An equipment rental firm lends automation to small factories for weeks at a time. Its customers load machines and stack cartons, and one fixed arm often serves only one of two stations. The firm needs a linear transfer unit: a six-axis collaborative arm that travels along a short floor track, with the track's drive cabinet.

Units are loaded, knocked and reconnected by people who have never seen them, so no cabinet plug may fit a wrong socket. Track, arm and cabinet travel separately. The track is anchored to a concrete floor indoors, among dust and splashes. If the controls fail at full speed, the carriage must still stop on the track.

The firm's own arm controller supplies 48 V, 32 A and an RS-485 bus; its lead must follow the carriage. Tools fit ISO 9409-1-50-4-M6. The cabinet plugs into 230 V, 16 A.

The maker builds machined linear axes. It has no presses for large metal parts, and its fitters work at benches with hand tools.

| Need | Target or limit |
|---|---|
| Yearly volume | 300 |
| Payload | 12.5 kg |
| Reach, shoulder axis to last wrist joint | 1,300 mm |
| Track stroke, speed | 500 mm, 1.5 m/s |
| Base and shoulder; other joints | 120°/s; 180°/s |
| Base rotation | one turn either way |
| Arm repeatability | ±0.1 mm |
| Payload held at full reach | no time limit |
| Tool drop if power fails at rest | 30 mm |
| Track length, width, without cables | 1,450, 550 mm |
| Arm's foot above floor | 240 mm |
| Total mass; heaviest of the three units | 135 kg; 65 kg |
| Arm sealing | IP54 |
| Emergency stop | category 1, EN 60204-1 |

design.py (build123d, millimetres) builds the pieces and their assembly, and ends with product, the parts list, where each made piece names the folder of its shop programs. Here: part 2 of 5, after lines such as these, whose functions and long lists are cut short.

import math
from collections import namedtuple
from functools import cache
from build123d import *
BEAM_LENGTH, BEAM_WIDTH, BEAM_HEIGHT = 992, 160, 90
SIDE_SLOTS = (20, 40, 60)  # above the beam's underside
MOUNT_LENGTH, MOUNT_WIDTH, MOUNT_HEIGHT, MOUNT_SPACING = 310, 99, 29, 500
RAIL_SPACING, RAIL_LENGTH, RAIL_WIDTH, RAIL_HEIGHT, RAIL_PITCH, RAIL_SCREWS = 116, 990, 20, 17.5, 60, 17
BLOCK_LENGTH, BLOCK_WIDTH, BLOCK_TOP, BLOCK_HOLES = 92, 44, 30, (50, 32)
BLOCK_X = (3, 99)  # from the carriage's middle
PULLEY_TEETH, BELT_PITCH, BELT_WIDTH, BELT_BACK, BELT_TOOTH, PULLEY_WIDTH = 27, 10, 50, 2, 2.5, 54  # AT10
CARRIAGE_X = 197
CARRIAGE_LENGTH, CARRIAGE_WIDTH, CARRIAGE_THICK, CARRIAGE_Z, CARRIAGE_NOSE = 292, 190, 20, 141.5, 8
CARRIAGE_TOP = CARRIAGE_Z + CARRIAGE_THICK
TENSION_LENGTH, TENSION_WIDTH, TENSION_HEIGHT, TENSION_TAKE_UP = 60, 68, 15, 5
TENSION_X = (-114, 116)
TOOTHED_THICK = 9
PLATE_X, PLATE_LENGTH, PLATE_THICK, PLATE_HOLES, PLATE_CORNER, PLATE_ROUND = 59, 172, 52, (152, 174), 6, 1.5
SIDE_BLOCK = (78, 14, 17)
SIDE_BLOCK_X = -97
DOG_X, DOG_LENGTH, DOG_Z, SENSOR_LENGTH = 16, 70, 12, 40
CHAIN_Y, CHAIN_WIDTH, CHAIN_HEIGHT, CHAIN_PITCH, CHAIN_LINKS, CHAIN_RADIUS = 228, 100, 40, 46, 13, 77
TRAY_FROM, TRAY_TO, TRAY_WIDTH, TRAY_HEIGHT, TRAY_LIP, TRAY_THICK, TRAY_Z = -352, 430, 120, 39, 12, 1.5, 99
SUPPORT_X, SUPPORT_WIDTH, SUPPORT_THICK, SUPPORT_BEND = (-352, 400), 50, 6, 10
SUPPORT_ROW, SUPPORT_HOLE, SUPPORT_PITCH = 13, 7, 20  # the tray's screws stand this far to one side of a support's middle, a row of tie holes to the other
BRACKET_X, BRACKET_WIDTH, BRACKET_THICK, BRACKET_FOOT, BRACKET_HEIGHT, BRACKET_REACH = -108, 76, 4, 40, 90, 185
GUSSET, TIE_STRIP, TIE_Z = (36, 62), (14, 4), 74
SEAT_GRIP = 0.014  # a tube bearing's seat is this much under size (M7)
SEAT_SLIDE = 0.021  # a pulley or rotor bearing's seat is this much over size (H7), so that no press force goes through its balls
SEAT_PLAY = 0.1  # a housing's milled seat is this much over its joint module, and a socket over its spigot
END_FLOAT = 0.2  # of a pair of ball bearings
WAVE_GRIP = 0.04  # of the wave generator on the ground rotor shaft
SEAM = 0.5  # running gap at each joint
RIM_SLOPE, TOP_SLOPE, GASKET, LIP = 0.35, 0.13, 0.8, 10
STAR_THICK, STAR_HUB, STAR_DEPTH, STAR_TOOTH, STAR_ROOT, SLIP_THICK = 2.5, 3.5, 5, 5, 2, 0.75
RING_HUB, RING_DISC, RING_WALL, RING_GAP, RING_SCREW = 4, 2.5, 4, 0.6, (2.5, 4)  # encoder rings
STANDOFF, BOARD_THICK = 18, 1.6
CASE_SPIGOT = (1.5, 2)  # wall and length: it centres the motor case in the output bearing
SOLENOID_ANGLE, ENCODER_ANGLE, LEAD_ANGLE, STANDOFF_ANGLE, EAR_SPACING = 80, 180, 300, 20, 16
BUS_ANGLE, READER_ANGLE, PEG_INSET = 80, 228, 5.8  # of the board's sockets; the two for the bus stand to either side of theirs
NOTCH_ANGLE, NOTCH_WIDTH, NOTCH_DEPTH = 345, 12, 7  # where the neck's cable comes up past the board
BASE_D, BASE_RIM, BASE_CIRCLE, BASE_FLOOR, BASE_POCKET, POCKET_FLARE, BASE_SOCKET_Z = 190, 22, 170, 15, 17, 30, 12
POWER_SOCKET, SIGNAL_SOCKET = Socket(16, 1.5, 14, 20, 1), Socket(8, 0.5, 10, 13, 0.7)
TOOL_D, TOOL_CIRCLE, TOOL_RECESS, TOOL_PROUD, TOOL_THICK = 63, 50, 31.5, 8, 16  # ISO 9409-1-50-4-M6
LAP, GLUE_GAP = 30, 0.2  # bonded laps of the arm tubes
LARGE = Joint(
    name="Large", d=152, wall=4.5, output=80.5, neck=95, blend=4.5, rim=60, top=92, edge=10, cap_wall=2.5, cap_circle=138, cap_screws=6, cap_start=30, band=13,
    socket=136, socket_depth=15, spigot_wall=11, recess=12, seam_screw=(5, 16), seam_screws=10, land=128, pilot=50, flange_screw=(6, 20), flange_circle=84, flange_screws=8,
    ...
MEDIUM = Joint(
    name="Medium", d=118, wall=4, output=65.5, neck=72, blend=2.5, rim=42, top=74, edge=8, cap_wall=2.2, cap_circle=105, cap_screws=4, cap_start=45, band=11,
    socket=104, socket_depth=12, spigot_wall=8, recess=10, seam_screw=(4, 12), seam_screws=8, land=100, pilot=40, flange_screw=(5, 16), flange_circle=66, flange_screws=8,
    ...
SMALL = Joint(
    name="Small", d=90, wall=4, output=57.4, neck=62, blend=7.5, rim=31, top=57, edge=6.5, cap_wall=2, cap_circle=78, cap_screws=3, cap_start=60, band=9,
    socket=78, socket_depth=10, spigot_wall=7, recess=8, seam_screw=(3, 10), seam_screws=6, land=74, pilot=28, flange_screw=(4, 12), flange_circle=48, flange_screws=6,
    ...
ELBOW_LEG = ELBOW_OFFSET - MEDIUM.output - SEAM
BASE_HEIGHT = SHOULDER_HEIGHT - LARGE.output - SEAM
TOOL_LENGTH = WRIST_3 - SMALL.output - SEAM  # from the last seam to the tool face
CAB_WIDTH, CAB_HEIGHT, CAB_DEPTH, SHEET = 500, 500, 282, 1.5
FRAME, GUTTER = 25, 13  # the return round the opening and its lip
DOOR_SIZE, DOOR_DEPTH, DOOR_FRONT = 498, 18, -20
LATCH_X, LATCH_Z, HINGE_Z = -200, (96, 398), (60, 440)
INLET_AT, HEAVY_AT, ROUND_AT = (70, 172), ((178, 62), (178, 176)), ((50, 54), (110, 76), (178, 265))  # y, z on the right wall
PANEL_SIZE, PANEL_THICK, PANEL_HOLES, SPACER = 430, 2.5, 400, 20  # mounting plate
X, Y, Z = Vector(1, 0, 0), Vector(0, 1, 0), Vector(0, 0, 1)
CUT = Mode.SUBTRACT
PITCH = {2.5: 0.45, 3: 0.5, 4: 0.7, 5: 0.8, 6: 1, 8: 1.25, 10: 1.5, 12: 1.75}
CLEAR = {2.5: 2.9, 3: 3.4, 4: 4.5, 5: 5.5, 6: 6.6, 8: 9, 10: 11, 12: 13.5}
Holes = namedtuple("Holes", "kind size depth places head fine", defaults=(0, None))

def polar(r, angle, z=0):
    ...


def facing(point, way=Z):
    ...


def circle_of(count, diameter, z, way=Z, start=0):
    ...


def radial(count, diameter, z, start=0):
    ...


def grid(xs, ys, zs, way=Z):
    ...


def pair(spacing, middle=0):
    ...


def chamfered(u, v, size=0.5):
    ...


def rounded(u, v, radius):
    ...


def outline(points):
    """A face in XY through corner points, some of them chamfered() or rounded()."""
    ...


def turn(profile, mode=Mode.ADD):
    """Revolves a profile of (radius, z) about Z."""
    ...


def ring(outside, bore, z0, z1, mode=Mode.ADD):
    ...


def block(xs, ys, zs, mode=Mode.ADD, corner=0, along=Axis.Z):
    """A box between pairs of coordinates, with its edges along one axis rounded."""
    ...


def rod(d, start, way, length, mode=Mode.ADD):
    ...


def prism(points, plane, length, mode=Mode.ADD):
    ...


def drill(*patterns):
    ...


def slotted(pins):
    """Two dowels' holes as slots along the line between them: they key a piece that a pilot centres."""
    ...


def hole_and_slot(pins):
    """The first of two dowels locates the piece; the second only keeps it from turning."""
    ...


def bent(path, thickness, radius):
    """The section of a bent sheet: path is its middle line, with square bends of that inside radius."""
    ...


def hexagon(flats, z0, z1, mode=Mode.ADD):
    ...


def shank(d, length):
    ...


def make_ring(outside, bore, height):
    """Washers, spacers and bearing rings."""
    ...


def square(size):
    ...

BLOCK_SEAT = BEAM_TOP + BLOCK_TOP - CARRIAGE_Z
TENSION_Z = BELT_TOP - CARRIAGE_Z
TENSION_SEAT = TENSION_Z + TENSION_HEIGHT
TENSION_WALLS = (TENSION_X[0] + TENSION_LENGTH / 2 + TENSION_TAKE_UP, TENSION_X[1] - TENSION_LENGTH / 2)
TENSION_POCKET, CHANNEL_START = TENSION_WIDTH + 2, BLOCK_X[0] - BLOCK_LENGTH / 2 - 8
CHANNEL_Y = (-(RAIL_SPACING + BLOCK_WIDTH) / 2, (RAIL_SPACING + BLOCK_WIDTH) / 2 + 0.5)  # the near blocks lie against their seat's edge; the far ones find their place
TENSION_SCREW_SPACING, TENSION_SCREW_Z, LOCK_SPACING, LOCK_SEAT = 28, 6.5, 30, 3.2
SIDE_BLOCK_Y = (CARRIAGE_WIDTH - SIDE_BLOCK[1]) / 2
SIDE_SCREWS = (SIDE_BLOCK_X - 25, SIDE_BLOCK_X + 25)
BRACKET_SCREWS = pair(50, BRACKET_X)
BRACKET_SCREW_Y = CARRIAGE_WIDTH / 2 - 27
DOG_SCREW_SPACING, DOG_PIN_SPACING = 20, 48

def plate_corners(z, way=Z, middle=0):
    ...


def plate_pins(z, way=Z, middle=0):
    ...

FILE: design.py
def carriage_holes():
    top = CARRIAGE_THICK
    blocks = [p for x in BLOCK_X for y in pair(RAIL_SPACING) for p in grid(pair(BLOCK_HOLES[0], x), pair(BLOCK_HOLES[1], y), [top])]
    return dict(
        blocks=Holes("counterbored", 5, top - BLOCK_SEAT, blocks, 6),
        plate=Holes("tapped through", 6, top, plate_corners(top, middle=PLATE_X)),
        pins=Holes("reamed", 6, 9, plate_pins(top, middle=PLATE_X)),
        bracket=Holes("tapped", 6, 12, grid(BRACKET_SCREWS, [BRACKET_SCREW_Y], [top])),
        side=Holes("counterbored", 5, top, grid(SIDE_SCREWS, [-SIDE_BLOCK_Y], [top]), 6),
        dog=Holes("tapped", 6, 11.5, grid(pair(DOG_SCREW_SPACING, DOG_X), [CARRIAGE_WIDTH / 2], [DOG_Z], Y)),
        dog_pins=Holes("reamed", 6, 9, grid(pair(DOG_PIN_SPACING, DOG_X), [CARRIAGE_WIDTH / 2], [DOG_Z], Y)),
        tension=Holes("tapped", 5, 18, [p for x, way in zip(TENSION_WALLS, (-X, X)) for p in grid([x], pair(TENSION_SCREW_SPACING), [TENSION_Z + TENSION_SCREW_Z], way)]))


LOCK_X = pair(LOCK_SPACING, TENSION_X[0])  # the other block is drawn up tight, and comes out from under the arm plate by its draw screws alone


@cache
def make_carriage():
    end = CARRIAGE_LENGTH / 2
    with BuildPart() as carriage:
        prism([(-end, 0), (end, 0), (end, CARRIAGE_THICK), rounded(-end, CARRIAGE_THICK, CARRIAGE_NOSE)], Plane.XZ.offset(-CARRIAGE_WIDTH / 2), CARRIAGE_WIDTH)
        chamfer([e for e in carriage.edges() if abs(e.center().Y) > 1], 0.5)
        for ys in zip(pair(TENSION_POCKET), CHANNEL_Y):  # seats of the ball blocks
            block((CHANNEL_START, end + 9), ys, (0, BLOCK_SEAT), CUT, 5.5)
        for wall, way in zip(TENSION_WALLS, (-1, 1)):  # pockets of the tension blocks
            block((wall, way * (end + 9)), pair(TENSION_POCKET), (0, TENSION_SEAT), CUT, 5.5)
        block((TENSION_WALLS[1], end), pair(TENSION_POCKET + 12), (0, BLOCK_SEAT), CUT)
        for width, depth in ((CLEAR[5], CARRIAGE_THICK - TENSION_SEAT), (10.5, LOCK_SEAT)):
            with BuildSketch(Plane.XY.offset(CARRIAGE_THICK)):
                with Locations(*[(x, 0) for x in LOCK_X]):
                    SlotCenterToCenter(2 * TENSION_TAKE_UP, width)
            extrude(amount=-depth, mode=CUT)
        drill(*carriage_holes().values())
    return carriage.part


def belt_screws(z, way):
    return grid(pair(40), pair(BELT_WIDTH + 8), [z], way)


def tension_holes():
    return dict(draw=Holes("counterbored", 5, TENSION_LENGTH, grid([-TENSION_LENGTH / 2], pair(TENSION_SCREW_SPACING), [TENSION_SCREW_Z], -X), 6),
                lock=Holes("tapped through", 5, TENSION_HEIGHT, grid(pair(LOCK_SPACING), [0], [TENSION_HEIGHT])),
                belt=Holes("counterbored", 4, TENSION_HEIGHT, belt_screws(TENSION_HEIGHT, Z), 5))


@cache
def make_tension_block():
    with BuildPart() as tension:
        block(pair(TENSION_LENGTH), pair(TENSION_WIDTH), (0, TENSION_HEIGHT), corner=6)
        drill(*tension_holes().values())
    return tension.part


GROOVE_X = [BELT_PITCH * (k + 0.5) - TENSION_LENGTH / 2 for k in range(TENSION_LENGTH // BELT_PITCH)]
GROOVE_FLOOR, GROOVE_DEPTH, GROOVE_FLANK = 5, BELT_TOOTH + 0.1, 30
TOOTHED_HOLES = Holes("tapped through", 4, TOOTHED_THICK, belt_screws(0, Z))


@cache
def make_toothed_plate():
    """Takes six AT10 teeth of a belt end"""
    mouth = GROOVE_FLOOR / 2 + GROOVE_DEPTH * math.tan(math.radians(GROOVE_FLANK))
    with BuildPart() as plate:
        block(pair(TENSION_LENGTH), pair(TENSION_WIDTH), (-TOOTHED_THICK, 0), corner=2)
        for x in GROOVE_X:
            groove = [(x - mouth, 0), (x - GROOVE_FLOOR / 2, -GROOVE_DEPTH), (x + GROOVE_FLOOR / 2, -GROOVE_DEPTH), (x + mouth, 0)]
            prism(groove, Plane.XZ.offset(-TENSION_WIDTH), 2 * TENSION_WIDTH, CUT)
        drill(TOOTHED_HOLES)
    return plate.part


SIDE_BLOCK_HOLES = Holes("tapped through", 5, SIDE_BLOCK[2], grid([x - SIDE_BLOCK_X for x in SIDE_SCREWS], [0], [0]))


@cache
def make_side_block():
    with BuildPart() as side:
        block(pair(SIDE_BLOCK[0]), pair(SIDE_BLOCK[1]), (-SIDE_BLOCK[2], 0), corner=1)
        drill(SIDE_BLOCK_HOLES)
    return side.part


PLATE_POCKET = (124, 38)


def plate_holes():
    return dict(corners=Holes("counterbored", 6, PLATE_THICK, plate_corners(PLATE_THICK), 18),
                **hole_and_slot(Holes("reamed", 6, 9, plate_pins(0, -Z))),
                base=Holes("tapped", 8, 19, circle_of(4, BASE_CIRCLE, PLATE_THICK, start=45)),
                base_pins=Holes("reamed", 8, 11, circle_of(2, BASE_CIRCLE, PLATE_THICK, start=90)))


@cache
def make_arm_plate():
    with BuildPart() as plate:
        block(pair(PLATE_LENGTH), pair(CARRIAGE_WIDTH), (0, PLATE_THICK), corner=PLATE_CORNER)
        fillet(plate.edges().group_by(Axis.Z)[-1], PLATE_ROUND)
        ring(PLATE_POCKET[0], 0, 0, PLATE_POCKET[1], CUT)
        drill(*plate_holes().values())
    return plate.part


SENSOR_Z, SENSOR_THICK, SENSOR_TOP = MOUNT_HEIGHT + SIDE_SLOTS[2], 18, 18
DOG_THICK, DOG_LOW, DOG_FOOT = 10, SENSOR_Z + SENSOR_TOP + 2 - CARRIAGE_Z, (13, 20)
DOG_HOLES = Holes("clear", 6, DOG_THICK, grid(pair(DOG_SCREW_SPACING), [DOG_THICK], [DOG_Z], Y))
DOG_PINS = hole_and_slot(Holes("reamed", 6, DOG_THICK, grid(pair(DOG_PIN_SPACING), [DOG_THICK], [DOG_Z], Y)))


@cache
def make_dog():
    """Trips the sensors and meets the buffers; y = 0 is the carriage's far side"""
    with BuildPart() as dog:
        block(pair(DOG_LENGTH), (0, DOG_THICK), (DOG_LOW, CARRIAGE_THICK - 1))
        block(pair(DOG_LENGTH), (-DOG_FOOT[0], 0), (DOG_LOW, DOG_LOW + DOG_FOOT[1]))
        drill(DOG_HOLES, *DOG_PINS.values())
    return dog.part


SENSOR_HOLES = Holes("clear", 4, SENSOR_THICK, grid(pair(22), [SENSOR_THICK], [0], Y))


@cache
def make_proximity_sensor():
    with BuildPart() as sensor:
        block(pair(SENSOR_LENGTH), (0, SENSOR_THICK), (-8, SENSOR_TOP), corner=2, along=Axis.Y)
        rod(7, (0, SENSOR_THICK, 10), Y, 6)
        drill(SENSOR_HOLES)
    return sensor.part


JUNCTION_X, JUNCTION_PORTS = -464, ((12, -7), (0, -7), (-12, -7), (-6, 7))
JUNCTION_HOLES = Holes("clear", 4, SENSOR_THICK, grid(pair(46), [SENSOR_THICK], [0], Y))


@cache
def make_sensor_junction():
    with BuildPart() as junction:
        block(pair(56), (0, SENSOR_THICK), pair(30), corner=3, along=Axis.Y)
        for x, z in JUNCTION_PORTS:
            rod(9, (x, SENSOR_THICK, z), Y, 14)
        drill(JUNCTION_HOLES)
    return junction.part


# ---------------------------------------------------------------- track: cable chain, tray and brackets
TRAY_FLOOR = TRAY_Z + TRAY_THICK
SHELF = CARRIAGE_TOP + BRACKET_HEIGHT
END_LENGTH, END_TONGUE = 62, 5
END_HOLES = Holes("clear", 5, END_TONGUE, grid([-40], pair(60), [END_TONGUE - CHAIN_HEIGHT / 2]))
MOVING_PIVOT = (CARRIAGE_X + BRACKET_X + 30, SHELF + CHAIN_HEIGHT / 2)
FIXED_PIVOT = (-16, TRAY_FLOOR + CHAIN_HEIGHT / 2)  # far enough along the tray that the chain reaches both ends of the stroke
TRAY_SCREW_SPACING = 80


def tray_holes():
    return dict(supports=Holes("clear", 5, TRAY_THICK, grid([x + SUPPORT_ROW for x in SUPPORT_X], pair(TRAY_SCREW_SPACING), [TRAY_THICK])),
                chain=Holes("clear", 5, TRAY_THICK, grid([FIXED_PIVOT[0] - 40], pair(60), [TRAY_THICK])))


@cache
def make_tray():
    w, low, high = (TRAY_WIDTH - TRAY_THICK) / 2, TRAY_THICK / 2, TRAY_HEIGHT - TRAY_THICK / 2
    path = [(-w - TRAY_LIP, high), (-w, high), (-w, low), (w, low), (w, high), (w + TRAY_LIP, high)]
    with BuildPart() as tray:
        prism(bent(path, TRAY_THICK, TRAY_THICK), Plane.YZ.offset(TRAY_FROM), TRAY_TO - TRAY_FROM)
        fillet([e for e in tray.edges().filter_by(Axis.Z) if abs(e.center().Y) > TRAY_WIDTH / 2 + 2], 4)  # corners of the lips
        drill(*tray_holes().values())
    return tray.part


def support_holes():
    y = CHAIN_Y - BEAM_WIDTH / 2
    y_end = round(y + TRAY_WIDTH / 2)
    return dict(beam=Holes("clear", 6, SUPPORT_THICK, grid(pair(20), [SUPPORT_THICK], [MOUNT_HEIGHT + SIDE_SLOTS[1] - TRAY_Z], Y)),
                tray=Holes("tapped through", 5, SUPPORT_THICK, grid([SUPPORT_ROW], pair(TRAY_SCREW_SPACING, y), [0])),
                ties=Holes("drilled", SUPPORT_HOLE, SUPPORT_THICK, grid([-SUPPORT_ROW], range(2 * SUPPORT_PITCH, y_end - SUPPORT_HOLE, SUPPORT_PITCH), [0])))


@cache
def make_tray_support():
    """y = 0 is the beam's side, z = 0 the tray's underside."""
    t = SUPPORT_THICK
    with BuildPart() as support:
        prism(bent([(t / 2, -44), (t / 2, -t / 2), (CHAIN_Y + (TRAY_WIDTH - BEAM_WIDTH) / 2, -t / 2)], t, SUPPORT_BEND), Plane.YZ.offset(-SUPPORT_WIDTH / 2), SUPPORT_WIDTH)
        drill(*support_holes().values())
    return support.part


TIE_X = (-15, 0, 15)


def tie_places(xs, y):
    return grid(xs, [y], [TIE_Z], -Y)


def bracket_holes():
    t, side = BRACKET_THICK, CARRIAGE_WIDTH / 2
    return dict(foot=Holes("clear", 6, t, grid([x - BRACKET_X for x in BRACKET_SCREWS], [BRACKET_SCREW_Y - side], [t])),
                chain=Holes("clear", 5, t, grid([MOVING_PIVOT[0] - 40 - CARRIAGE_X - BRACKET_X], pair(60, CHAIN_Y - side), [BRACKET_HEIGHT])),
                strip=Holes("tapped through", 4, t, tie_places(pair(60), -t)),
                ties=Holes("drilled", 6, t, tie_places(TIE_X, -t)))


@cache
def make_chain_bracket():
    """y = 0 is the carriage's far side, z = 0 its top."""
    t = BRACKET_THICK
    path = [(-BRACKET_FOOT, t / 2), (-t / 2, t / 2), (-t / 2, BRACKET_HEIGHT - t / 2), (BRACKET_REACH, BRACKET_HEIGHT - t / 2)]
    with BuildPart() as bracket:
        prism(bent(path, t, t), Plane.YZ.offset(-BRACKET_WIDTH / 2), BRACKET_WIDTH)
        drill(*bracket_holes().values())
    return bracket.part


def gusset_outline():
    return [chamfered(0, 0, 1.5 * BRACKET_THICK), (0, GUSSET[1]), (-3, GUSSET[1]), (-GUSSET[0], 3), (-GUSSET[0], 0)]


@cache
def make_bracket_gusset():
    with BuildPart() as gusset:
        prism(gusset_outline(), Plane.XY, BRACKET_THICK)
    return gusset.part


TIE_SCREWS = Holes("clear", 4, TIE_STRIP[1], tie_places(pair(60), -BRACKET_THICK - TIE_STRIP[1]))


@cache
def make_tie_strip():
    with BuildPart() as strip:
        block(pair(BRACKET_WIDTH - 2), (-BRACKET_THICK - TIE_STRIP[1], -BRACKET_THICK), pair(TIE_STRIP[0], TIE_Z), corner=2, along=Axis.Y)
        drill(TIE_SCREWS, Holes("drilled", 6, TIE_STRIP[1], tie_places(TIE_X, -BRACKET_THICK - TIE_STRIP[1])))
    return strip.part


def chain_cheeks(x, inner, reach):
    """Side plates about a pivot at x: the inner pair carries the pins, the outer pair takes them. reach: to where they run."""
    r, w = CHAIN_HEIGHT / 2, CHAIN_WIDTH / 2
    for way in (1, -1):
        y0, y1 = (w - 8, w - 4.1) if inner else (w - 3.9, w)
        rod(CHAIN_HEIGHT, (x, way * y0, 0), Y * way, y1 - y0)
        block((x, reach), (way * y0, way * y1), (-r, r))
        if inner:
            rod(14, (x, way * y1, 0), Y * way, 3.6)
        else:
            rod(14.2, (x, way * y0, 0), Y * way, y1 - y0, CUT)


@cache
def make_chain_link():
    r, w, middle = CHAIN_HEIGHT / 2, CHAIN_WIDTH / 2, CHAIN_PITCH / 2
    with BuildPart() as link:
        chain_cheeks(0, False, middle + 2.5)
        chain_cheeks(CHAIN_PITCH, True, middle - 2.5)
        for way in (1, -1):
            block(pair(5, middle), (way * (w - 8), way * w), (-r, r))
            block(pair(26, middle), pair(CHAIN_WIDTH - 16), (way * (r - 3), way * r))  # crossbars
    return link.part


@cache
def make_chain_end(inner):
    r, w = CHAIN_HEIGHT / 2, CHAIN_WIDTH / 2
    with BuildPart() as end:
        chain_cheeks(0, inner, -24)
        for way in (1, -1):
            prism([(-21, -r), (-21, r), (-28, r), (-48, END_TONGUE - r), (-48, -r)], Plane.XZ.offset(way * (w - 4) - 4), 8)
        block((-END_LENGTH, -24), pair(CHAIN_WIDTH), (-r, END_TONGUE - r))
        for y in range(-40, 41, 16):  # comb for cable ties
            block((-END_LENGTH, 10 - END_LENGTH), pair(5, y), (-r, 0), CUT)
        drill(END_HOLES)
    return end.part


def chain_pivots(bend_x, goal):
    """Pivots (x, z), one pitch apart: along the tray, round a bend about bend_x, and straight on toward the goal."""
    centre = Vector(bend_x, FIXED_PIVOT[1] + CHAIN_RADIUS)
    sweep = 90 + math.degrees(math.atan2((goal - centre).Y, (goal - centre).X) % math.tau - math.acos(CHAIN_RADIUS / (goal - centre).length))

    def along(s):
        angle = min(max(math.degrees((s - bend_x + FIXED_PIVOT[0]) / CHAIN_RADIUS), 0), sweep)
        return centre + polar(CHAIN_RADIUS, angle - 90) + polar(s - bend_x + FIXED_PIVOT[0] - math.radians(angle) * CHAIN_RADIUS, angle)

    pivots, s = [along(0)], 0
    for _ in range(CHAIN_LINKS):
        for _ in range(8):
            s += CHAIN_PITCH - (along(s) - pivots[-1]).length
        pivots.append(along(s))
    return pivots


@cache
def laid_chain(travel=0):
    """Each link's first pivot and heading, with the carriage moved by travel."""
    goal = Vector(MOVING_PIVOT) + X * travel
    bend_x = (goal.X + FIXED_PIVOT[0] + CHAIN_LINKS * CHAIN_PITCH - math.pi * CHAIN_RADIUS) / 2
    for _ in range(6):
        bend_x -= (chain_pivots(bend_x, goal)[-1].X - goal.X) / 2
    pivots = chain_pivots(bend_x, goal)
    return [(a, (math.degrees(math.atan2(b.Y - a.Y, b.X - a.X)) + 90) % 360 - 90) for a, b in zip(pivots, pivots[1:])]


def chain_bends(travel=0):
    headings = [heading for _, heading in laid_chain(travel)]
    return [b - a for a, b in zip([0, *headings], headings)]


# ---------------------------------------------------------------- arm: seams (origin: middle of a socket's mouth, z out of it)
def seam_places(j, diameter):
    return radial(j.seam_screws, diameter, -j.band / 2, 22.5 if j.seam_screws == 8 else 0)


def dowel_place(j, z, way):
    return [facing((0, (j.socket - j.spigot_wall) / 2, z), way)]


def moved(place, *patterns):
    return [h._replace(places=[place * p for p in h.places]) for h in patterns]


def socket_holes(j):
    """Radial screws under the band, and the hole of the clocking dowel"""
    return [Holes("countersunk", j.seam_screw[0], (j.band_seat - j.socket) / 2 + 0.5, seam_places(j, j.band_seat)),
            Holes("blind", 3.1, 4, dowel_place(j, -j.socket_depth, Z))]


def spigot_holes(j, end):
    return [Holes("tapped through", j.seam_screw[0], j.spigot_wall + 0.3, seam_places(j, j.socket)), Holes("reamed", 3, 4, dowel_place(j, end, -Z))]


def socket_wall(j, mouth):
    """From the band's seat over the mouth and down the socket, as part of a turned profile."""
    return [(j.band_seat / 2, mouth - j.band), (j.band_seat / 2, mouth), chamfered(j.socket / 2, mouth), (j.socket / 2, mouth - j.socket_depth)]


def machine_socket(j, place):
    bore = [(0, 1), (j.socket / 2 + 1.5, 1), (j.socket / 2, -0.5), (j.socket / 2, -j.socket_depth), (0, -j.socket_depth)]
    seat = [(j.band_seat / 2, -j.band), (j.d / 2 + 2, -j.band), (j.d / 2 + 2, 1), (j.band_seat / 2, 1)]
    for profile in (bore, seat):
        add(place * Solid.revolve(Plane.XZ * outline(profile), 360, Axis.Z), mode=CUT)
    drill(*moved(place, *socket_holes(j)))


BAND_THICK, BAND_GRIP = 1.8, 0.9


def band_bore(j):
    return j.band_seat - 2 * BAND_GRIP


@cache
def make_band(j):
    """Its bore is drawn as it is before it is stretched on."""
    with BuildPart() as band:
        ring(j.band_seat + 2 * BAND_THICK, band_bore(j), -j.band + 0.1, -0.1)
    return band.part


# ---------------------------------------------------------------- arm: housings (origin where the axes cross; z toward the cap, x along the neck)
def sloping(height, slope):
    return Plane((0, 0, height), x_dir=(1, 0, slope), z_dir=(-slope, 0, 1))


def neck_mouth(neck):
    return Pos(neck, 0, 0) * Rot(0, 90, 0)


def housing_outside(j, neck):
    """Barrel and neck, blended, running on past the three machined faces."""
    with BuildPart() as tee:
        Cylinder(j.d / 2, 2 * j.d, rotation=(0, 0, 180))
        with BuildSketch(Plane.YZ):
            Circle(j.neck_d / 2)
        extrude(amount=neck + 10)
        fillet([e for e in tee.edges() if e.geom_type not in (GeomType.CIRCLE, GeomType.LINE)], j.blend)
    return tee.part


def housing_room(j, neck, stock=0):
    """The cored room. stock is left in the bores that are machined."""
    inside, narrow, ledge = j.d / 2 - j.wall, j.case_d / 2 + 0.5 - stock, j.ledge - j.output
    shelf = ledge + j.ledge_thick
    with BuildPart() as lip:
        ring(j.d, j.case_d + 1, 0, j.d)
        split(bisect_by=sloping(j.rim - LIP, RIM_SLOPE), keep=Keep.TOP)
    with BuildPart() as room:
        turn([(0, shelf), rounded(inside, shelf, 3), (inside, j.d), (0, j.d)])
        add(lip.part, mode=CUT)
        rod(j.neck_d - 2 * j.wall - 0.6, (0, 0, 0), X, neck - j.socket_depth - 4)
        rod(j.throat, (0, 0, 0), X, neck)
        ring(j.d - 1, 0, -j.d, shelf, CUT)
        turn([(0, -j.d), (j.seat / 2 - stock, -j.d), rounded(j.seat / 2 - stock, ledge - stock, stock) if stock else (j.seat / 2, ledge), (narrow, ledge - stock), (narrow, shelf), (0, shelf)])
    return room.part


def cap_screw_places(j, lift):
    return [facing(p + Z * (j.rim + RIM_SLOPE * p.X + lift)) for p in (polar(j.cap_circle / 2, j.cap_start + k * 360 / j.cap_screws) for k in range(j.cap_screws))]


def housing_holes(j):
    return dict(module=Holes("tapped through", j.bearing_screw[0], j.ledge_thick + 1.5, bearing_screw_places(j, j.ledge - j.output)),
                spots=Holes("spot face", PAD_D + 1.1, 2 * PAD_DEPTH, cap_screw_places(j, PAD_DEPTH)),
                cap=Holes("tapped", 3, 4.6, cap_screw_places(j, -PAD_DEPTH)))


def bearing_screw_places(j, z):
    return circle_of(j.seam_screws, j.bearing_circle, z, -Z, 180 / j.seam_screws)


@cache
def make_housing(j, neck):
    with BuildPart() as housing:
        add(housing_outside(j, neck))
        split(bisect_by=Plane.XY.offset(-j.output), keep=Keep.TOP)
        split(bisect_by=Plane.YZ.offset(neck), keep=Keep.BOTTOM)
        split(bisect_by=sloping(j.rim, RIM_SLOPE), keep=Keep.BOTTOM)
        add(housing_room(j, neck), mode=CUT)
        turn([(0, -j.output), (j.seat / 2 + 0.5, -j.output), (j.seat / 2, 0.5 - j.output), (0, 0.5 - j.output)], CUT)
        machine_socket(j, neck_mouth(neck))
        drill(*housing_holes(j).values())
    return housing.part


ELBOW_BEND = 60.5  # radius of the middle line
ELBOW_MOUTHS = (Pos(0, 0, ELBOW_LEG), neck_mouth(ELBOW_LEG))


def elbow_body(d, leg):
    with BuildPart() as bend:
        with BuildLine(Plane.XZ):
            FilletPolyline((0, leg), (0, 0), (leg, 0), radius=ELBOW_BEND)
        with BuildSketch(Plane.XY.offset(leg)):
            Circle(d / 2)
        sweep()
    return bend.part


def elbow_room():
    """Cored; it narrows 4 under each socket's floor"""
    floor = ELBOW_LEG - MEDIUM.socket_depth - 4
    with BuildPart() as room:
        with BuildSketch(Plane.XY.offset(ELBOW_BEND)):
            Circle(MEDIUM.d / 2 - MEDIUM.wall + 0.2)
        revolve(axis=Axis((ELBOW_BEND, 0, ELBOW_BEND), -Y), revolution_arc=90)
        split(bisect_by=Plane.XY.offset(floor), keep=Keep.BOTTOM)
        split(bisect_by=Plane.YZ.offset(floor), keep=Keep.BOTTOM)
        for way in (X, Z):
            rod(MEDIUM.throat, way * (floor - 3), way, MEDIUM.socket_depth)
    return room.part


@cache
def make_elbow():
    with BuildPart() as elbow:
        add(elbow_body(MEDIUM.d, ELBOW_LEG))
        add(elbow_room(), mode=CUT)
        for mouth in ELBOW_MOUTHS:
            machine_socket(MEDIUM, mouth)
    return elbow.part


# A cap's sections from its rim to its crown: part of the way up, and how far in (in edge widths); then the wall's share inward and downward.
CAP_ROWS = ((0, 0, 1, 0), (0.3, 0.07, 1, 0.2), (0.58, 0.19, 1, 0.5), (0.8, 0.48, 0.9, 0.8), (0.94, 1.0, 0.55, 0.97), (1, 1.75, 0.1, 1))
WELL_FLOOR, WELL_D = 3.9, 6.4
PAD_D, PAD_DEPTH = 6.4, 1.4  # a pad under each screw bears on the housing, and sets the gasket's squeeze


def cap_rim(j):
    return sloping(j.rim + GASKET, RIM_SLOPE)


def cap_body(j, wall=0.0):
    sections = []
    for up, inward, thin, low in CAP_ROWS:
        slope, r = RIM_SLOPE + (TOP_SLOPE - RIM_SLOPE) * up, j.d / 2 + 0.4 - inward * j.edge - thin * wall
        plane = sloping(j.rim + GASKET + (j.top - j.rim - GASKET) * up - low * wall, slope)
        sections.append(Wire([Edge.make_ellipse(r * math.hypot(1, slope), r, plane)]))
    return Solid.make_loft(sections)


def cap_room(j):
    """The cap's hollow, less its screw bosses."""
    with BuildPart() as room:
        add(cap_body(j, j.cap_wall))
        for k, place in enumerate(cap_screw_places(j, -4)):
            with BuildSketch(Plane(place.position, x_dir=polar(1, j.cap_start + k * 360 / j.cap_screws))):
                with Locations((6, 0)):
                    SlotCenterToCenter(12, WELL_D + 3.2)
            extrude(amount=j.top - j.rim + 30, taper=-0.8, mode=CUT)
    return room.part


def cap_wells(j):
    well = [(0, -8), (CLEAR[3] / 2, -8), (CLEAR[3] / 2, 0), (WELL_D / 2, 0), (WELL_D / 2 + 0.6, 60), (0, 60)]
    return [place * Solid.revolve(Plane.XZ * outline(well), 360, Axis.Z) for place in cap_screw_places(j, GASKET + WELL_FLOOR)]


@cache
def make_cap(j):
    with BuildPart() as cap:
        add(cap_body(j))
        add(cap_room(j), mode=CUT)
        for place in cap_screw_places(j, -PAD_DEPTH):
            rod(PAD_D, place.position, Z, WELL_FLOOR + PAD_DEPTH)
        add(cap_wells(j), mode=CUT)
    return cap.part


@cache
def make_cap_gasket(j):
    """Lies on the sloping rim; 1 thick, squeezed to GASKET."""
    stretch = math.hypot(1, RIM_SLOPE)
    with BuildPart() as gasket:
        with BuildSketch():
            Ellipse(j.d / 2 * stretch, j.d / 2)
            Ellipse((j.case_d + 1) / 2 * stretch, (j.case_d + 1) / 2, mode=CUT)
            with Locations(*[(p.position.X * stretch, p.position.Y) for p in cap_screw_places(j, 0)]):
                Circle(PAD_D / 2 + 0.6, mode=CUT)
        extrude(amount=1)
    return gasket.part


# ---------------------------------------------------------------- arm: joint modules (z = 0 is the housing's output face)
def gear_screw_places(j, z):
    return circle_of(12, j.gear_circle, z, -Z)


def shield_screw_places(j, z):
    return circle_of(3, j.shield_circle, z)


def case_profile(j):
    seat, width = j.rotor.bearing[1] + SEAT_SLIDE, j.rotor.bearing[2]
    spigot, inside, nose = j.case_d / 2 - 0.005, j.case_d / 2 - CASE_SPIGOT[0], j.bearing_end - CASE_SPIGOT[1]
    return [chamfered(j.gear_d / 2 + 0.01, j.bearing_end + 0.5), (inside, j.bearing_end + 0.5), (inside, nose), chamfered(spigot, nose, 0.4), (spigot, j.bearing_end),
            chamfered(j.bearing_d / 2 - 0.02, j.bearing_end), chamfered(j.bearing_d / 2 - 0.02, j.ledge), (j.case_d / 2, j.ledge),
            chamfered(j.case_d / 2, j.case_end), chamfered(j.stator_d / 2 + 0.02, j.case_end), (j.stator_d / 2 + 0.02, j.stator_at), (j.stator_d / 2 - 4, j.stator_at),
            (j.stator_d / 2 - 4, j.bulkhead), chamfered(seat / 2, j.bulkhead), (seat / 2, j.bulkhead - width), (seat / 2 - 1.5, j.bulkhead - width), (seat / 2 - 1.5, j.gear_seat),
            (j.gear_d / 2 + 0.01, j.gear_seat)]


def case_holes(j):
    (gear, gear_length), (shield, shield_length) = j.gear_screw, j.shield_screw
    return [Holes("clear", j.bearing_screw[0], j.case_flange, bearing_screw_places(j, j.bearing_end)),
            Holes("tapped", gear, gear_length - j.gear_w + 2 * PITCH[gear], gear_screw_places(j, j.gear_seat)),
            Holes("tapped", shield, shield_length - (j.shield_top - j.case_end) + 2 * PITCH[shield], shield_screw_places(j, j.case_end))]


@cache
def make_motor_case(j):
    with BuildPart() as case:
        turn(case_profile(j))
        drill(*case_holes(j))
    return case.part


def shield_profile(j):
    seat, width = j.rotor.bearing[1] + SEAT_SLIDE, j.rotor.bearing[2] + END_FLOAT
    return [chamfered(seat / 2, j.shield_at), chamfered(j.stator_d / 2, j.shield_at), (j.stator_d / 2, j.case_end), chamfered(j.case_d / 2, j.case_end), chamfered(j.case_d / 2, j.shield_top),
            (seat / 2 - 1.5, j.shield_top), (seat / 2 - 1.5, j.shield_at + width), (seat / 2, j.shield_at + width)]


def beside_disc(j):
    """Where the encoder head stands: x points away from the shaft, and x = 0 is the encoder rings' rim."""
    return Pos(0, 0, j.shield_top) * Rot(0, 0, ENCODER_ANGLE) * Pos(j.rotor.disc / 2, 0, 0)


def beside_star(j):
    """The brake pin's axis: x points away from the shaft, and the pin's stem just clears the star wheel."""
    return Pos(0, 0, j.shield_top) * Rot(0, 0, SOLENOID_ANGLE) * Pos((j.rotor.star + j.rotor.pin + 1) / 2, 0, 0)


EAR_THICK, READER_EAR_X, SOLENOID_EAR_X = 3, 13, 6.5
READER_EARS = Holes("clear", 2.5, EAR_THICK, grid([READER_EAR_X], pair(EAR_SPACING), [EAR_THICK]))

def solenoid_ears(rotor):
    return Holes("clear", 2.5, EAR_THICK, grid([SOLENOID_EAR_X], pair(rotor.pin_head + 11), [EAR_THICK]))


def ear_places(j):
    return [beside_star(j) * p for p in solenoid_ears(j.rotor).places] + [beside_disc(j) * p for p in READER_EARS.places]


def standoff_places(rotor, z):
    return circle_of(3, rotor.standoffs, z, start=STANDOFF_ANGLE)


def lead_way(rotor):
    """The bore that three motor leads need."""
    return math.ceil(2.2 * rotor.wire)


@cache
def make_grommet(bore, hole, length):
    with BuildPart() as grommet:
        turn([chamfered(bore / 2, -0.8, 0.4), (hole / 2 + 0.8, -0.8), (hole / 2 + 0.8, 0), (hole / 2 + 0.15, 0), chamfered(hole / 2 + 0.15, length, 0.4), (bore / 2, length)])
    return grommet.part


def make_lead_grommet(j):
    return make_grommet(lead_way(j.rotor), lead_way(j.rotor) + 2, j.shield_top - j.shield_at)


def make_bus_grommet(j):
    return make_grommet(j.rotor.way, j.rotor.tube, j.bearing_at + 2.5 - j.web)


def make_tube_grommet(rotor):
    return make_grommet(rotor.way - 1.6, rotor.way, 4)


def shield_holes(j):
    thick = j.shield_top - j.shield_at
    ears = [p * Pos(0, 0, -EAR_THICK) for p in ear_places(j)]
    return [Holes("clear", j.shield_screw[0], thick - 2, shield_screw_places(j, j.shield_top)), Holes("tapped through", 3, thick, standoff_places(j.rotor, j.shield_top)),
            Holes("tapped through", 2.5, thick, ears), Holes("drilled", lead_way(j.rotor) + 2, thick, [facing(polar(j.lead, LEAD_ANGLE, j.shield_top))]),
            Holes("reamed", j.rotor.pin, thick, [beside_star(j)])]


@cache
def make_bearing_shield(j):
    with BuildPart() as shield:
        turn(shield_profile(j))
        drill(*shield_holes(j))
    return shield.part


def shaft_nose(rotor):
    return rotor.bearing[0] - 1 + WAVE_GRIP


def shaft_profile(j):
    bore, _, width = j.rotor.bearing
    journal, end, shoulder, seat = bore / 2 + 0.005, shaft_nose(j.rotor) / 2, bore / 2 + 1.2, j.rotor.seat / 2 - 0.02
    nose, hole, (seal, seal_w), (_, race, race_w) = j.shaft_nose, j.rotor.bore / 2, j.rotor.tube_seal, j.rotor.tube_bearing
    rear = (race - SEAT_GRIP) / 2
    return [chamfered(seal / 2, nose, 0.3), chamfered(end, nose, 0.3), (end, j.gear_seat - 1), chamfered(journal, j.gear_seat - 1, 0.2), (journal, j.bulkhead), (shoulder, j.bulkhead),
            (shoulder, j.stator_at - 2), (seat + 2, j.stator_at - 2), (seat + 2, j.stator_at), (seat, j.stator_at), (seat, j.stator_end), (shoulder, j.stator_end), (shoulder, j.shield_at),
            (journal, j.shield_at), chamfered(journal, j.star_at - STAR_HUB, 0.2), (end, j.star_at - STAR_HUB), chamfered(end, j.shaft_end, 0.3),
            chamfered(rear, j.shaft_end, 0.3), (rear, j.shaft_end - race_w), (hole, j.shaft_end - race_w), (hole, nose + seal_w), (seal / 2, nose + seal_w)]


@cache
def make_rotor_shaft(j):
    with BuildPart() as shaft:
        turn(shaft_profile(j))
    return shaft.part


def flange_profile(j):
    spigot, way = (j.socket - SEAT_PLAY) / 2, j.rotor.tube / 2
    return [chamfered(j.throat / 2, j.spigot_end), chamfered(spigot, j.spigot_end, 0.8), chamfered(spigot, -SEAM), (j.land / 2, -SEAM), chamfered(j.land / 2, j.bearing_at - 0.4, 0.6),
            (j.race / 2 - 1, j.bearing_at - 0.4), (j.race / 2 - 1, j.bearing_at), (j.pilot / 2 - 0.02, j.bearing_at), chamfered(j.pilot / 2 - 0.02, j.bearing_at + 2.5),
            (way, j.bearing_at + 2.5), chamfered(way, j.web), (j.throat / 2, j.web)]


def flange_screw_places(j, z):
    return circle_of(j.flange_screws, j.flange_circle, z, -Z)


def flange_pin_places(j, way):
    return circle_of(2, j.flange_circle, j.bearing_at, way, 180 / j.flange_screws)


def flange_holes(j):
    return [Holes("clear", j.flange_screw[0], j.bearing_at - j.web, flange_screw_places(j, j.web)), *moved(Pos(0, 0, -SEAM), *spigot_holes(j, -j.socket_depth))]


def flange_slots(j):
    return slotted(Holes("reamed", j.flange_pin[0], j.bearing_at - j.web + 0.3, flange_pin_places(j, Z)))


@cache
def make_output_flange(j):
    with BuildPart() as flange:
        turn(flange_profile(j))
        drill(*flange_holes(j), flange_slots(j))
    return flange.part


TUBE_GRIP = 0.006  # of the ground cable tube in its bearing (k5)


@cache
def make_cable_tube(j):
    """Bonded against a shoulder in the output bearing; its own bearing in the rotor shaft carries the far end, with the output's encoder ring"""
    with BuildPart() as tube:
        ring(j.rotor.tube + TUBE_GRIP, j.rotor.way, j.tube_at, j.tube_end)
    return tube.part


@cache
def make_tube_seal(rotor):
    """Keeps the reducer's grease out of the rotor shaft"""
    outside, lip, width = rotor.tube_seal[0] / 2 + 0.1, rotor.tube / 2 - 0.15, rotor.tube_seal[1]
    with BuildPart() as seal:
        turn([(outside, 0), chamfered(outside, width, 0.3), (lip + 0.8, width), (lip, 0.8), (lip, 0.3), (lip + 0.7, 0.3), (lip + 1.2, width - 0.8), (outside - 0.7, width - 0.8), (outside - 0.7, 0)])
    return seal.part


def star_bore(rotor):
    return rotor.bearing[0] - 1 + 2 * SLIP_THICK


def star_profile(rotor):
    bore, hub = star_bore(rotor) / 2, rotor.bearing[1] / 2 - 2.2
    return [chamfered(bore, -STAR_HUB), chamfered(hub, -STAR_HUB, 0.3), (hub, 0), (rotor.star / 2, 0), (rotor.star / 2, STAR_THICK), chamfered(bore, STAR_THICK, 0.3)]


def star_gap(rotor):
    """Radius and half angle of the middles of a gap's two root fillets."""
    r = rotor.star / 2 - STAR_DEPTH + STAR_ROOT
    return r, 180 / rotor.teeth - math.degrees((STAR_TOOTH / 2 + STAR_ROOT) / r)


@cache
def make_star_wheel(rotor):
    r, half = star_gap(rotor)
    with BuildSketch() as gap:
        with BuildLine():
            root = CenterArc((0, 0), r, -half, 2 * half)
            Polyline(root @ 1, polar(rotor.star, half), polar(rotor.star, -half), root @ 0)
        make_face()
        offset(amount=STAR_ROOT)
    with BuildPart() as star:
        turn(star_profile(rotor))
        with PolarLocations(0, rotor.teeth):
            add(Solid.extrude(gap.face(), Z * STAR_THICK), mode=CUT)
    return star.part


def make_tolerance_ring(j):
    """Corrugated spring strip: the star wheel slips on it when the pin drops in at speed. Drawn plain"""
    return make_ring(star_bore(j.rotor) + 0.08, shaft_nose(j.rotor) - 0.08, STAR_HUB + STAR_THICK)


def phase_pins(rotor):
    """Where the motor's leads meet the board: soldered holes in the arm, a socket's pins in the wrist. The plug is left out"""
    return [polar(rotor.phase_at, LEAD_ANGLE) + polar(k * rotor.phase_pitch, LEAD_ANGLE + rotor.phase_turn) for k in (-1, 0, 1)]


def bus_angles(rotor):
    """Of the socket for the neck's cable, and of the one for the cable tube's."""
    return pair(rotor.bus_spread, BUS_ANGLE)


@cache
def make_drive_board(rotor):
    with BuildPart() as board:
        ring(rotor.board, rotor.board_bore, 0, BOARD_THICK)
        drill(Holes("drilled", 3.2, BOARD_THICK, standoff_places(rotor, BOARD_THICK)))
        pegs = grid([rotor.bus_at - PEG_INSET], rotor.bus_pegs, [BOARD_THICK])  # of the bus sockets
        drill(Holes("drilled", 3, BOARD_THICK, [Rot(0, 0, angle) * peg for angle in bus_angles(rotor) for peg in pegs]))
        if rotor.solder_hole:  # for the motor's leads
            drill(Holes("drilled", rotor.solder_hole, BOARD_THICK, [facing(pin + Z * BOARD_THICK) for pin in phase_pins(rotor)]))
        with BuildSketch():
            with PolarLocations(rotor.board / 2, 1, NOTCH_ANGLE):
                RectangleRounded(2 * NOTCH_DEPTH, NOTCH_WIDTH, 2)
        extrude(amount=BOARD_THICK, mode=CUT)
    return board.part


def outer_ring_holes(j):
    return Holes("counterbored", j.bearing_screw[0], j.bearing_w, bearing_screw_places(j, j.bearing_at), j.bearing_screw[0] + 0.5)


@cache
def make_roller_outer_ring(j):
    with BuildPart() as outer:
        r, race = j.bearing_d / 2 - 0.01, j.race / 2 + 0.02
        recess, floor = j.case_d / 2 + 0.005, j.bearing_end - CASE_SPIGOT[1] - 0.3
        turn([(race, j.bearing_at), chamfered(r, j.bearing_at), chamfered(r, j.bearing_end), chamfered(recess, j.bearing_end, 0.3), (recess, floor), (race, floor)])
        drill(outer_ring_holes(j))
    return outer.part


def cup_screw_places(j, z):
    return circle_of(8, j.cup_circle, z)


def cup_pin_places(j, z):
    return circle_of(2, j.cup_pin_circle, z, start=22.5)


def inner_ring_holes(j):
    """The dowels are sunk 0.5 less than their holes are deep."""
    return [Holes("tapped", j.flange_screw[0], j.flange_screw[1] - (j.bearing_at - j.web) + 1.5, flange_screw_places(j, j.bearing_at)),
            Holes("tapped", j.cup_screw[0], j.cup_screw[1] - j.boss[1] + 1, cup_screw_places(j, j.bearing_end)),
            Holes("reamed", j.flange_pin[0], j.flange_pin[1] / 2 + 1, flange_pin_places(j, -Z)),
            Holes("reamed", j.cup_pin[0], j.cup_pin[1] - j.boss[1] + 1, cup_pin_places(j, j.bearing_end))]


@cache
def make_roller_inner_ring(j):
    """Its spigot centres the flexspline."""
    bore, way, spigot, top = j.rotor.tube / 2 + 0.02, j.rotor.way / 2, j.cup_pilot / 2 - 0.005, j.bearing_end + j.boss[1] - 1
    with BuildPart() as inner:
        turn([chamfered(j.pilot / 2, j.bearing_at), (j.race / 2, j.bearing_at), (j.race / 2, j.bearing_end), (spigot, j.bearing_end), chamfered(spigot, top, 0.4), chamfered(bore, top, 0.4),
              (bore, j.tube_at), (way, j.tube_at), chamfered(way, j.bearing_at + 3, 0.4), (j.pilot / 2, j.bearing_at + 3)])
        drill(*inner_ring_holes(j))
    return inner.part


def spline_holes(j):
    return Holes("clear", j.gear_screw[0], j.gear_w, gear_screw_places(j, j.gear_seat - j.gear_w))


@cache
def make_circular_spline(j):
    with BuildPart() as spline:
        front = j.gear_seat - j.gear_w
        turn([(j.cup / 2 + 0.05, front), (j.gear_d / 2, front), chamfered(j.gear_d / 2, j.gear_seat), (j.cup / 2 + 0.05, j.gear_seat)])
        drill(spline_holes(j))
    return spline.part


def cup_holes(j):
    return Holes("clear", j.cup_screw[0], j.boss[1], cup_screw_places(j, j.bearing_end + j.boss[1]))


@cache
def make_flexspline(j):
    (boss, thick), r, bore, z = j.boss, j.cup / 2, j.cup_pilot / 2 + 0.005, j.bearing_end
    with BuildPart() as cup:
        turn([chamfered(bore, z, 0.3), (boss / 2, z), (boss / 2, z + 1), rounded(r, z + 1, 2), (r, j.gear_seat - 0.8), (r - 0.8, j.gear_seat - 0.8), rounded(r - 0.8, z + 1.8, 1.2),
              (boss / 2, z + 1.8), (boss / 2, z + thick), (bore, z + thick)])
        drill(cup_holes(j), Holes("drilled", j.cup_pin[0] + 0.01, thick, cup_pin_places(j, z + thick)))
    return cup.part


@cache
def make_wave_generator(j):
    """With its thin ball bearing; drawn round"""
    bore, r, back = (j.rotor.bearing[0] - 1) / 2, j.cup / 2 - 0.85, j.gear_seat - 1
    front = back - j.wave_w
    with BuildPart() as wave:
        turn([(bore, front), (bore + 4, front), (bore + 4, front + 3), (0.72 * r, front + 3), (0.72 * r, front), chamfered(r, front), (r, back), chamfered(bore, back, 0.3)])
    return wave.part


@cache
def make_stator(j):
    r, gap = j.stator_d / 2, j.air_gap / 2 + 0.5
    front, back = j.stator_at - j.winding, j.stator_end + j.winding
    with BuildPart() as stator:
        turn([(gap, j.stator_at), (gap + 1, j.stator_at), rounded(gap + 1, front, 1.4), rounded(r - 4.5, front, 1.4), (r - 4.5, j.stator_at), (r, j.stator_at),
              (r, j.stator_end), (r - 2, j.stator_end), rounded(r - 2, back, 1.4), rounded(gap + 1, back, 1.4), (gap + 1, j.stator_end), (gap, j.stator_end)])
    return stator.part


@cache
def make_magnet_rotor(j):
    with BuildPart() as magnets:
        ring(j.air_gap, j.rotor.seat, j.stator_at, j.stator_end)
    return magnets.part


def ring_bore(rotor, on_tube):
    return (rotor.tube + TUBE_GRIP if on_tube else shaft_nose(rotor)) + 0.02


def ring_thread(rotor, on_tube):
    return Holes("tapped through", RING_SCREW[0], RING_WALL + 0.5, radial(1, ring_bore(rotor, on_tube) + 2 * RING_WALL, RING_DISC + RING_HUB / 2))


@cache
def make_encoder_ring(rotor, on_tube):
    """A set screw in its hub holds it, so that the joint can be opened. The two discs face each other."""
    bore = ring_bore(rotor, on_tube)
    with BuildPart() as code:
        ring(rotor.disc, bore, 0, RING_DISC)
        ring(bore + 2 * RING_WALL, bore, RING_DISC, RING_DISC + RING_HUB)
        drill(ring_thread(rotor, on_tube))
    return code.part


# The brake, from the shield's top. The pin is drawn lifted, as under power; without it the spring drops its head between the star wheel's teeth.
PIN_STROKE, PIN_HEAD_AT, PIN_HEAD_THICK, PIN_FILLET = 3, 4, 3, 0.5
PIN_TOP = PIN_HEAD_AT + PIN_HEAD_THICK
COIL_AT, COIL_TOP, PLUNGER_LENGTH, PLUNGER_TIP = PIN_TOP + 0.5, STANDOFF - 1, 8, 3.5
PIN_THREAD = Holes("tapped", 3, PLUNGER_TIP + 0.8, [facing((0, 0, PIN_TOP))])


def brake_pin_profile(rotor):
    """Its stem runs in a reamed hole of the shield, and fills it when the pin is down."""
    r, end = rotor.pin / 2 - 0.02, PIN_STROKE - rotor.bearing[2] - 3
    return [(0, end), chamfered(r, end, 0.4), rounded(r, PIN_HEAD_AT, PIN_FILLET), chamfered(rotor.pin_head / 2, PIN_HEAD_AT, 0.3), chamfered(rotor.pin_head / 2, PIN_TOP, 0.3), (0, PIN_TOP)]


@cache
def make_brake_pin(rotor):
    with BuildPart() as pin:
        turn(brake_pin_profile(rotor))
        drill(PIN_THREAD)
    return pin.part


@cache
def make_brake_solenoid(rotor):
    """It only lifts the pin, and bears none of the brake's load"""
    clear, outer = rotor.pin_head / 2 + 0.5, SOLENOID_EAR_X + 3
    with BuildPart() as solenoid:
        ring(rotor.solenoid, 0, COIL_AT, COIL_TOP)
        block((-2, outer), pair(2 * clear + 3), (0, COIL_AT + 1.5))  # bridge
        block(pair(6, SOLENOID_EAR_X), pair(rotor.pin_head + 17), (0, EAR_THICK), corner=2.9)
        block(pair(2 * outer), pair(2 * clear), (0, COIL_AT), CUT)
        ring(rotor.pin + 0.06, 0, COIL_AT, PIN_TOP + PLUNGER_LENGTH, CUT)
        drill(solenoid_ears(rotor))
    return solenoid.part


@cache
def make_brake_plunger(rotor):
    with BuildPart() as plunger:
        ring(rotor.pin, 0, PIN_TOP, PIN_TOP + PLUNGER_LENGTH)
        ring(3, 0, PIN_TOP - PLUNGER_TIP, PIN_TOP)
    return plunger.part


READER_BACK = READER_EAR_X + 2


@cache
def make_encoder_head():
    with BuildPart() as head:
        block((0.7, READER_BACK), pair(10), (6.5, 14))
        block((7, READER_BACK), pair(10), (0, 6.5))  # clear of the star wheel
        block(pair(6, READER_EAR_X), pair(EAR_SPACING + 6), (0, EAR_THICK), corner=2)
        drill(READER_EARS)
    return head.part


@cache
def make_standoff():
    with BuildPart() as standoff:
        hexagon(5, 0, STANDOFF)
        turn([*shank(3, 5), (1.5, 0), (0, 0)])
        drill(STANDOFF_THREAD)
    return standoff.part


STANDOFF_THREAD = Holes("tapped", 3, 7, [facing((0, 0, STANDOFF))])


@cache
def make_lip_seal(j):
    outside, lip, front, back = j.seat / 2 + 0.15, j.land / 2 - 0.3, 0.6, j.bearing_at - 0.2
    with BuildPart() as seal:
        turn([(outside, front), chamfered(outside, back, 0.4), (outside - 1.3, back), (outside - 1.3, front + 1), (lip + 1.6, front + 1), (lip + 1.2, back - 1.2), (lip, back - 1.2), (lip, back - 2), (lip + 0.7, front)])
    return seal.part


# ---------------------------------------------------------------- arm: base, tubes and tool end
def base_profile():
    j = LARGE
    waist = BASE_HEIGHT - j.band
    return [chamfered(BASE_D / 2 - 22, 0), chamfered(BASE_D / 2, 0), rounded(BASE_D / 2, BASE_RIM, 20), (j.d / 2, waist - 2), (j.d / 2, waist), *socket_wall(j, BASE_HEIGHT),
            (j.throat / 2, BASE_HEIGHT - j.socket_depth), (j.throat / 2, waist - 12), (j.throat / 2 + 11, waist - 24), (BASE_D / 2 - 22, BASE_RIM)]


def socket_port(socket, seat, wall):
    """The spot face and the fine thread for a panel socket."""
    return dict(spot=Holes("spot face", socket.spot, socket.sunk, [seat * Pos(0, 0, socket.sunk)]), socket=Holes("tapped through", socket.d, wall, [seat], fine=socket.pitch))


BASE_SOCKET = facing((POWER_SOCKET.sunk - BASE_D / 2, 0, BASE_SOCKET_Z), -X)


def base_holes():
    return dict(bolts=Holes("clear", 8, BASE_FLOOR, circle_of(4, BASE_CIRCLE, BASE_FLOOR, start=45)),
                **hole_and_slot(Holes("reamed", 8, 10, circle_of(2, BASE_CIRCLE, 0, -Z, 90))),
                **socket_port(POWER_SOCKET, BASE_SOCKET, 22))


def bolt_pocket():
    """A vee with a round root about the bolt."""
    apex = BASE_CIRCLE / 2 - BASE_POCKET / 2 / math.sin(math.radians(POCKET_FLARE))
    return [rounded(apex, 0, BASE_POCKET / 2), *[(apex + 45, way * 45 * math.tan(math.radians(POCKET_FLARE))) for way in (-1, 1)]]


@cache
def make_base():
    with BuildPart() as base:
        turn(base_profile())
        with PolarLocations(0, 4, 45):
            add(Solid.extrude(Plane.XY.offset(BASE_FLOOR) * outline(bolt_pocket()), Z * BASE_HEIGHT), mode=CUT)
        drill(*base_holes().values(), *moved(Pos(0, 0, BASE_HEIGHT), *socket_holes(LARGE)))
    return base.part


@cache
def make_base_socket():
    with BuildPart() as socket:
        turn([*shank(POWER_SOCKET.d, POWER_SOCKET.length), (POWER_SOCKET.d / 2, 0), (9.5, 0), chamfered(9.5, 5), (6.5, 5), (6.5, -5), (0, -5)])
    return socket.part


def tube_end_profile(end):
    j, sleeve = end.joint, end.tube_d / 2 - end.tube_wall - GLUE_GAP / 2
    tip, r, bore, spigot = 0.3 - j.socket_depth, j.neck_d / 2, sleeve - 3.5, (j.socket - SEAT_PLAY) / 2
    blend = min(end.collar, end.length - end.collar - end.flare)
    step = abs(bore - j.throat / 2)
    knee = end.collar - 3 if bore > j.throat / 2 else end.collar + end.flare - 4 - step
    return [chamfered(j.throat / 2, tip), chamfered(spigot, tip, 0.8), (spigot, 0), (r, 0), rounded(r, end.collar, blend), rounded(end.tube_d / 2, end.collar + end.flare, 1.5 * blend),
            (end.tube_d / 2, end.length), (sleeve, end.length), chamfered(sleeve, end.length + LAP, 1), chamfered(bore, end.length + LAP), (bore, knee + step), (j.throat / 2, knee)]


def tube_end_holes(end):
    """The last is for the dowel that clocks it in its tube while the bond cures"""
    sleeve = end.tube_d - 2 * end.tube_wall - GLUE_GAP
    return [*spigot_holes(end.joint, 0.3 - end.joint.socket_depth), Holes("reamed", 3, 4, radial(1, sleeve, end.length + LAP / 2, end.pin_angle))]


@cache
def make_tube_end(end):
    with BuildPart() as flare:
        turn(tube_end_profile(end))
        drill(*tube_end_holes(end))
    return flare.part


def tube_profile(tube):
    inside = tube.d / 2 - tube.wall
    return [(inside, 0), (tube.d / 2, 0), (tube.d / 2, tube.length), (inside, tube.length)]


def tube_holes(tube):
    """For the dowels of its ends, in one line on the far side"""
    return Holes("reamed", 3, tube.wall, [p for z in (LAP / 2, tube.length - LAP / 2) for p in radial(1, tube.d, z, 180)])


@cache
def make_arm_tube(tube):
    with BuildPart() as arm:
        turn(tube_profile(tube))
        drill(tube_holes(tube))
    return arm.part


# The tool end: z = 0 is the last seam, and the tool face lies toward -z.
TOOL_NOSE, TOOL_WEB, SENSOR_D = TOOL_PROUD - TOOL_LENGTH, -23, 60
SENSOR_FACE = TOOL_THICK - TOOL_LENGTH
SENSOR_CIRCLE, SENSOR_PILOT, SENSOR_SPIGOT, SENSOR_PIN = 44, 15, 2.5, (4, 10)  # a spigot and two dowels on each side of the force sensor
TOOL_SOCKET = facing((SIGNAL_SOCKET.sunk - SMALL.d / 2, 0, -19), -X)


def sensor_housing_profile():
    j = SMALL
    return [chamfered(TOOL_D / 2 + 0.5, TOOL_NOSE), chamfered(j.d / 2, TOOL_NOSE, 3), (j.d / 2, -j.band), *socket_wall(j, 0), (j.throat / 2, -j.socket_depth), (j.throat / 2, TOOL_WEB),
            (7, TOOL_WEB), (7, TOOL_WEB - 5), (TOOL_D / 2 + 0.5, TOOL_WEB - 5)]


def sensor_housing_holes():
    return [Holes("clear", 4, 5, circle_of(4, SENSOR_CIRCLE, TOOL_WEB, start=45)), Holes("reamed", SENSOR_PIN[0], 5, circle_of(2, SENSOR_CIRCLE, TOOL_WEB - 5, -Z)), *socket_holes(SMALL)]


TOOL_PORT = socket_port(SIGNAL_SOCKET, TOOL_SOCKET, (SMALL.d - SMALL.throat) / 2)


@cache
def make_sensor_housing():
    with BuildPart() as housing:
        turn(sensor_housing_profile())
        drill(*sensor_housing_holes(), *TOOL_PORT.values())
    return housing.part


FORCE_THREADS = [Holes("tapped", 4, 8, circle_of(4, SENSOR_CIRCLE, TOOL_WEB - 5, start=45)), Holes("tapped", 4, 7, circle_of(4, 22, SENSOR_FACE, -Z, 45))]
FORCE_SLOTS = [slotted(Holes("reamed", SENSOR_PIN[0], 6, places)) for places in (circle_of(2, SENSOR_CIRCLE, TOOL_WEB - 5), circle_of(2, SENSOR_CIRCLE, SENSOR_FACE, -Z, 90))]


@cache
def make_force_sensor():
    recess, floor, face = SENSOR_PILOT / 2 + 0.01, SENSOR_FACE + SENSOR_SPIGOT + 0.5, SENSOR_CIRCLE / 2 + 5
    with BuildPart() as sensor:
        turn([(0, floor), (recess, floor), chamfered(recess, SENSOR_FACE, 0.3), (face, SENSOR_FACE), (face, SENSOR_FACE + 1.5), (SENSOR_D / 2, SENSOR_FACE + 1.5), (SENSOR_D / 2, TOOL_WEB - 5),
              (6.98, TOOL_WEB - 5), chamfered(6.98, TOOL_WEB - 2), (0, TOOL_WEB - 2)])
        drill(*FORCE_THREADS, *FORCE_SLOTS)
    return sensor.part


def tool_flange_profile():
    face, spigot = -TOOL_LENGTH, SENSOR_PILOT / 2 - 0.005
    return [(0, face + 10), (TOOL_RECESS / 2, face + 10), chamfered(TOOL_RECESS / 2, face), chamfered(TOOL_D / 2, face, 1), chamfered(TOOL_D / 2, SENSOR_FACE),
            (spigot, SENSOR_FACE), chamfered(spigot, SENSOR_FACE + SENSOR_SPIGOT, 0.4), (0, SENSOR_FACE + SENSOR_SPIGOT)]


def tool_flange_holes():
    face = -TOOL_LENGTH
    return [Holes("clear", 4, TOOL_THICK - 10, circle_of(4, 22, face + 10, -Z, 45)), Holes("tapped", 6, 10, circle_of(4, TOOL_CIRCLE, face, -Z, 45)),
            Holes("reamed", 6, 6, circle_of(1, TOOL_CIRCLE, face, -Z, 180)), Holes("reamed", SENSOR_PIN[0], 5, circle_of(2, SENSOR_CIRCLE, SENSOR_FACE, start=90))]


@cache
def make_tool_flange():
    with BuildPart() as flange:
        turn(tool_flange_profile())
        drill(*tool_flange_holes())
    return flange.part


@cache
def make_tool_socket():
    with BuildPart() as socket:
        turn([*shank(SIGNAL_SOCKET.d, SIGNAL_SOCKET.length), (4, 6), (2.8, 6), (2.8, 3), (0, 3)])
        hexagon(11, 0, 2.5)
    return socket.part


# ---------------------------------------------------------------- cabinet (origin: middle of the body's lower front edge)
WALL = CAB_WIDTH / 2
OPENING = WALL - FRAME  # half the clear width, to the inside of the lips
NOTCH = OPENING + 2 * SHEET + 0.5
PANEL_Y = CAB_DEPTH - SHEET - SPACER - PANEL_THICK  # the mounting plate's front
HINGE_AXIS = (WALL + 6, -1)
HINGE_SCREWS, BODY_LEAF, DOOR_LEAF = 30, 15, -8  # spacing, and where the screws stand from the axis
CLINCH_HOLE, INLET_HOLES, HEAVY_HOLES, HEAVY_CUT = 5.4, 60, (32, 70), (35, 48)


def right_wall(y, z):
    """Frame of a fitting on the right wall: x along +y, y up, z outward."""
    return Location(Plane((WALL, y, z), x_dir=Y, z_dir=X))


def left_wall(y, z):
    return Location(Plane((-WALL, y, z), x_dir=-Y, z_dir=-X))


def on_door(x, z):
    return Location(Plane((x, DOOR_FRONT, z), x_dir=X, z_dir=-Y))


def on_panel(x, z):
    return Location(Plane((x, PANEL_Y, CAB_HEIGHT / 2 + z), x_dir=X, z_dir=-Y))


def from_inside(frame, points):
    return [frame * facing((u, v, -SHEET), -Z) for u, v in points]


def rectangle(size):
    return [(u, v) for u in pair(size[0]) for v in pair(size[1])]


def hinge_places(x, offset):
    return [p for z in HINGE_Z for p in grid([x], [HINGE_AXIS[1] + offset], pair(HINGE_SCREWS, z), -X)]


def shell_holes():
    return dict(inlet=Holes("clear", 4, SHEET, from_inside(right_wall(*INLET_AT), square(INLET_HOLES))),
                heavy=Holes("clear", 4, SHEET, [p for at in HEAVY_AT for p in from_inside(right_wall(*at), rectangle(HEAVY_HOLES))]),
                inlet_way=Holes("drilled", 46, SHEET, [right_wall(*INLET_AT)]),
                round=Holes("drilled", 20.4, SHEET, [right_wall(*at) for at in ROUND_AT]),
                hinges=Holes("drilled", CLINCH_HOLE, SHEET, hinge_places(WALL - SHEET, BODY_LEAF)),
                spacers=Holes("clear", 6, SHEET, grid(pair(PANEL_HOLES), [CAB_DEPTH], pair(PANEL_HOLES, CAB_HEIGHT / 2), Y)))
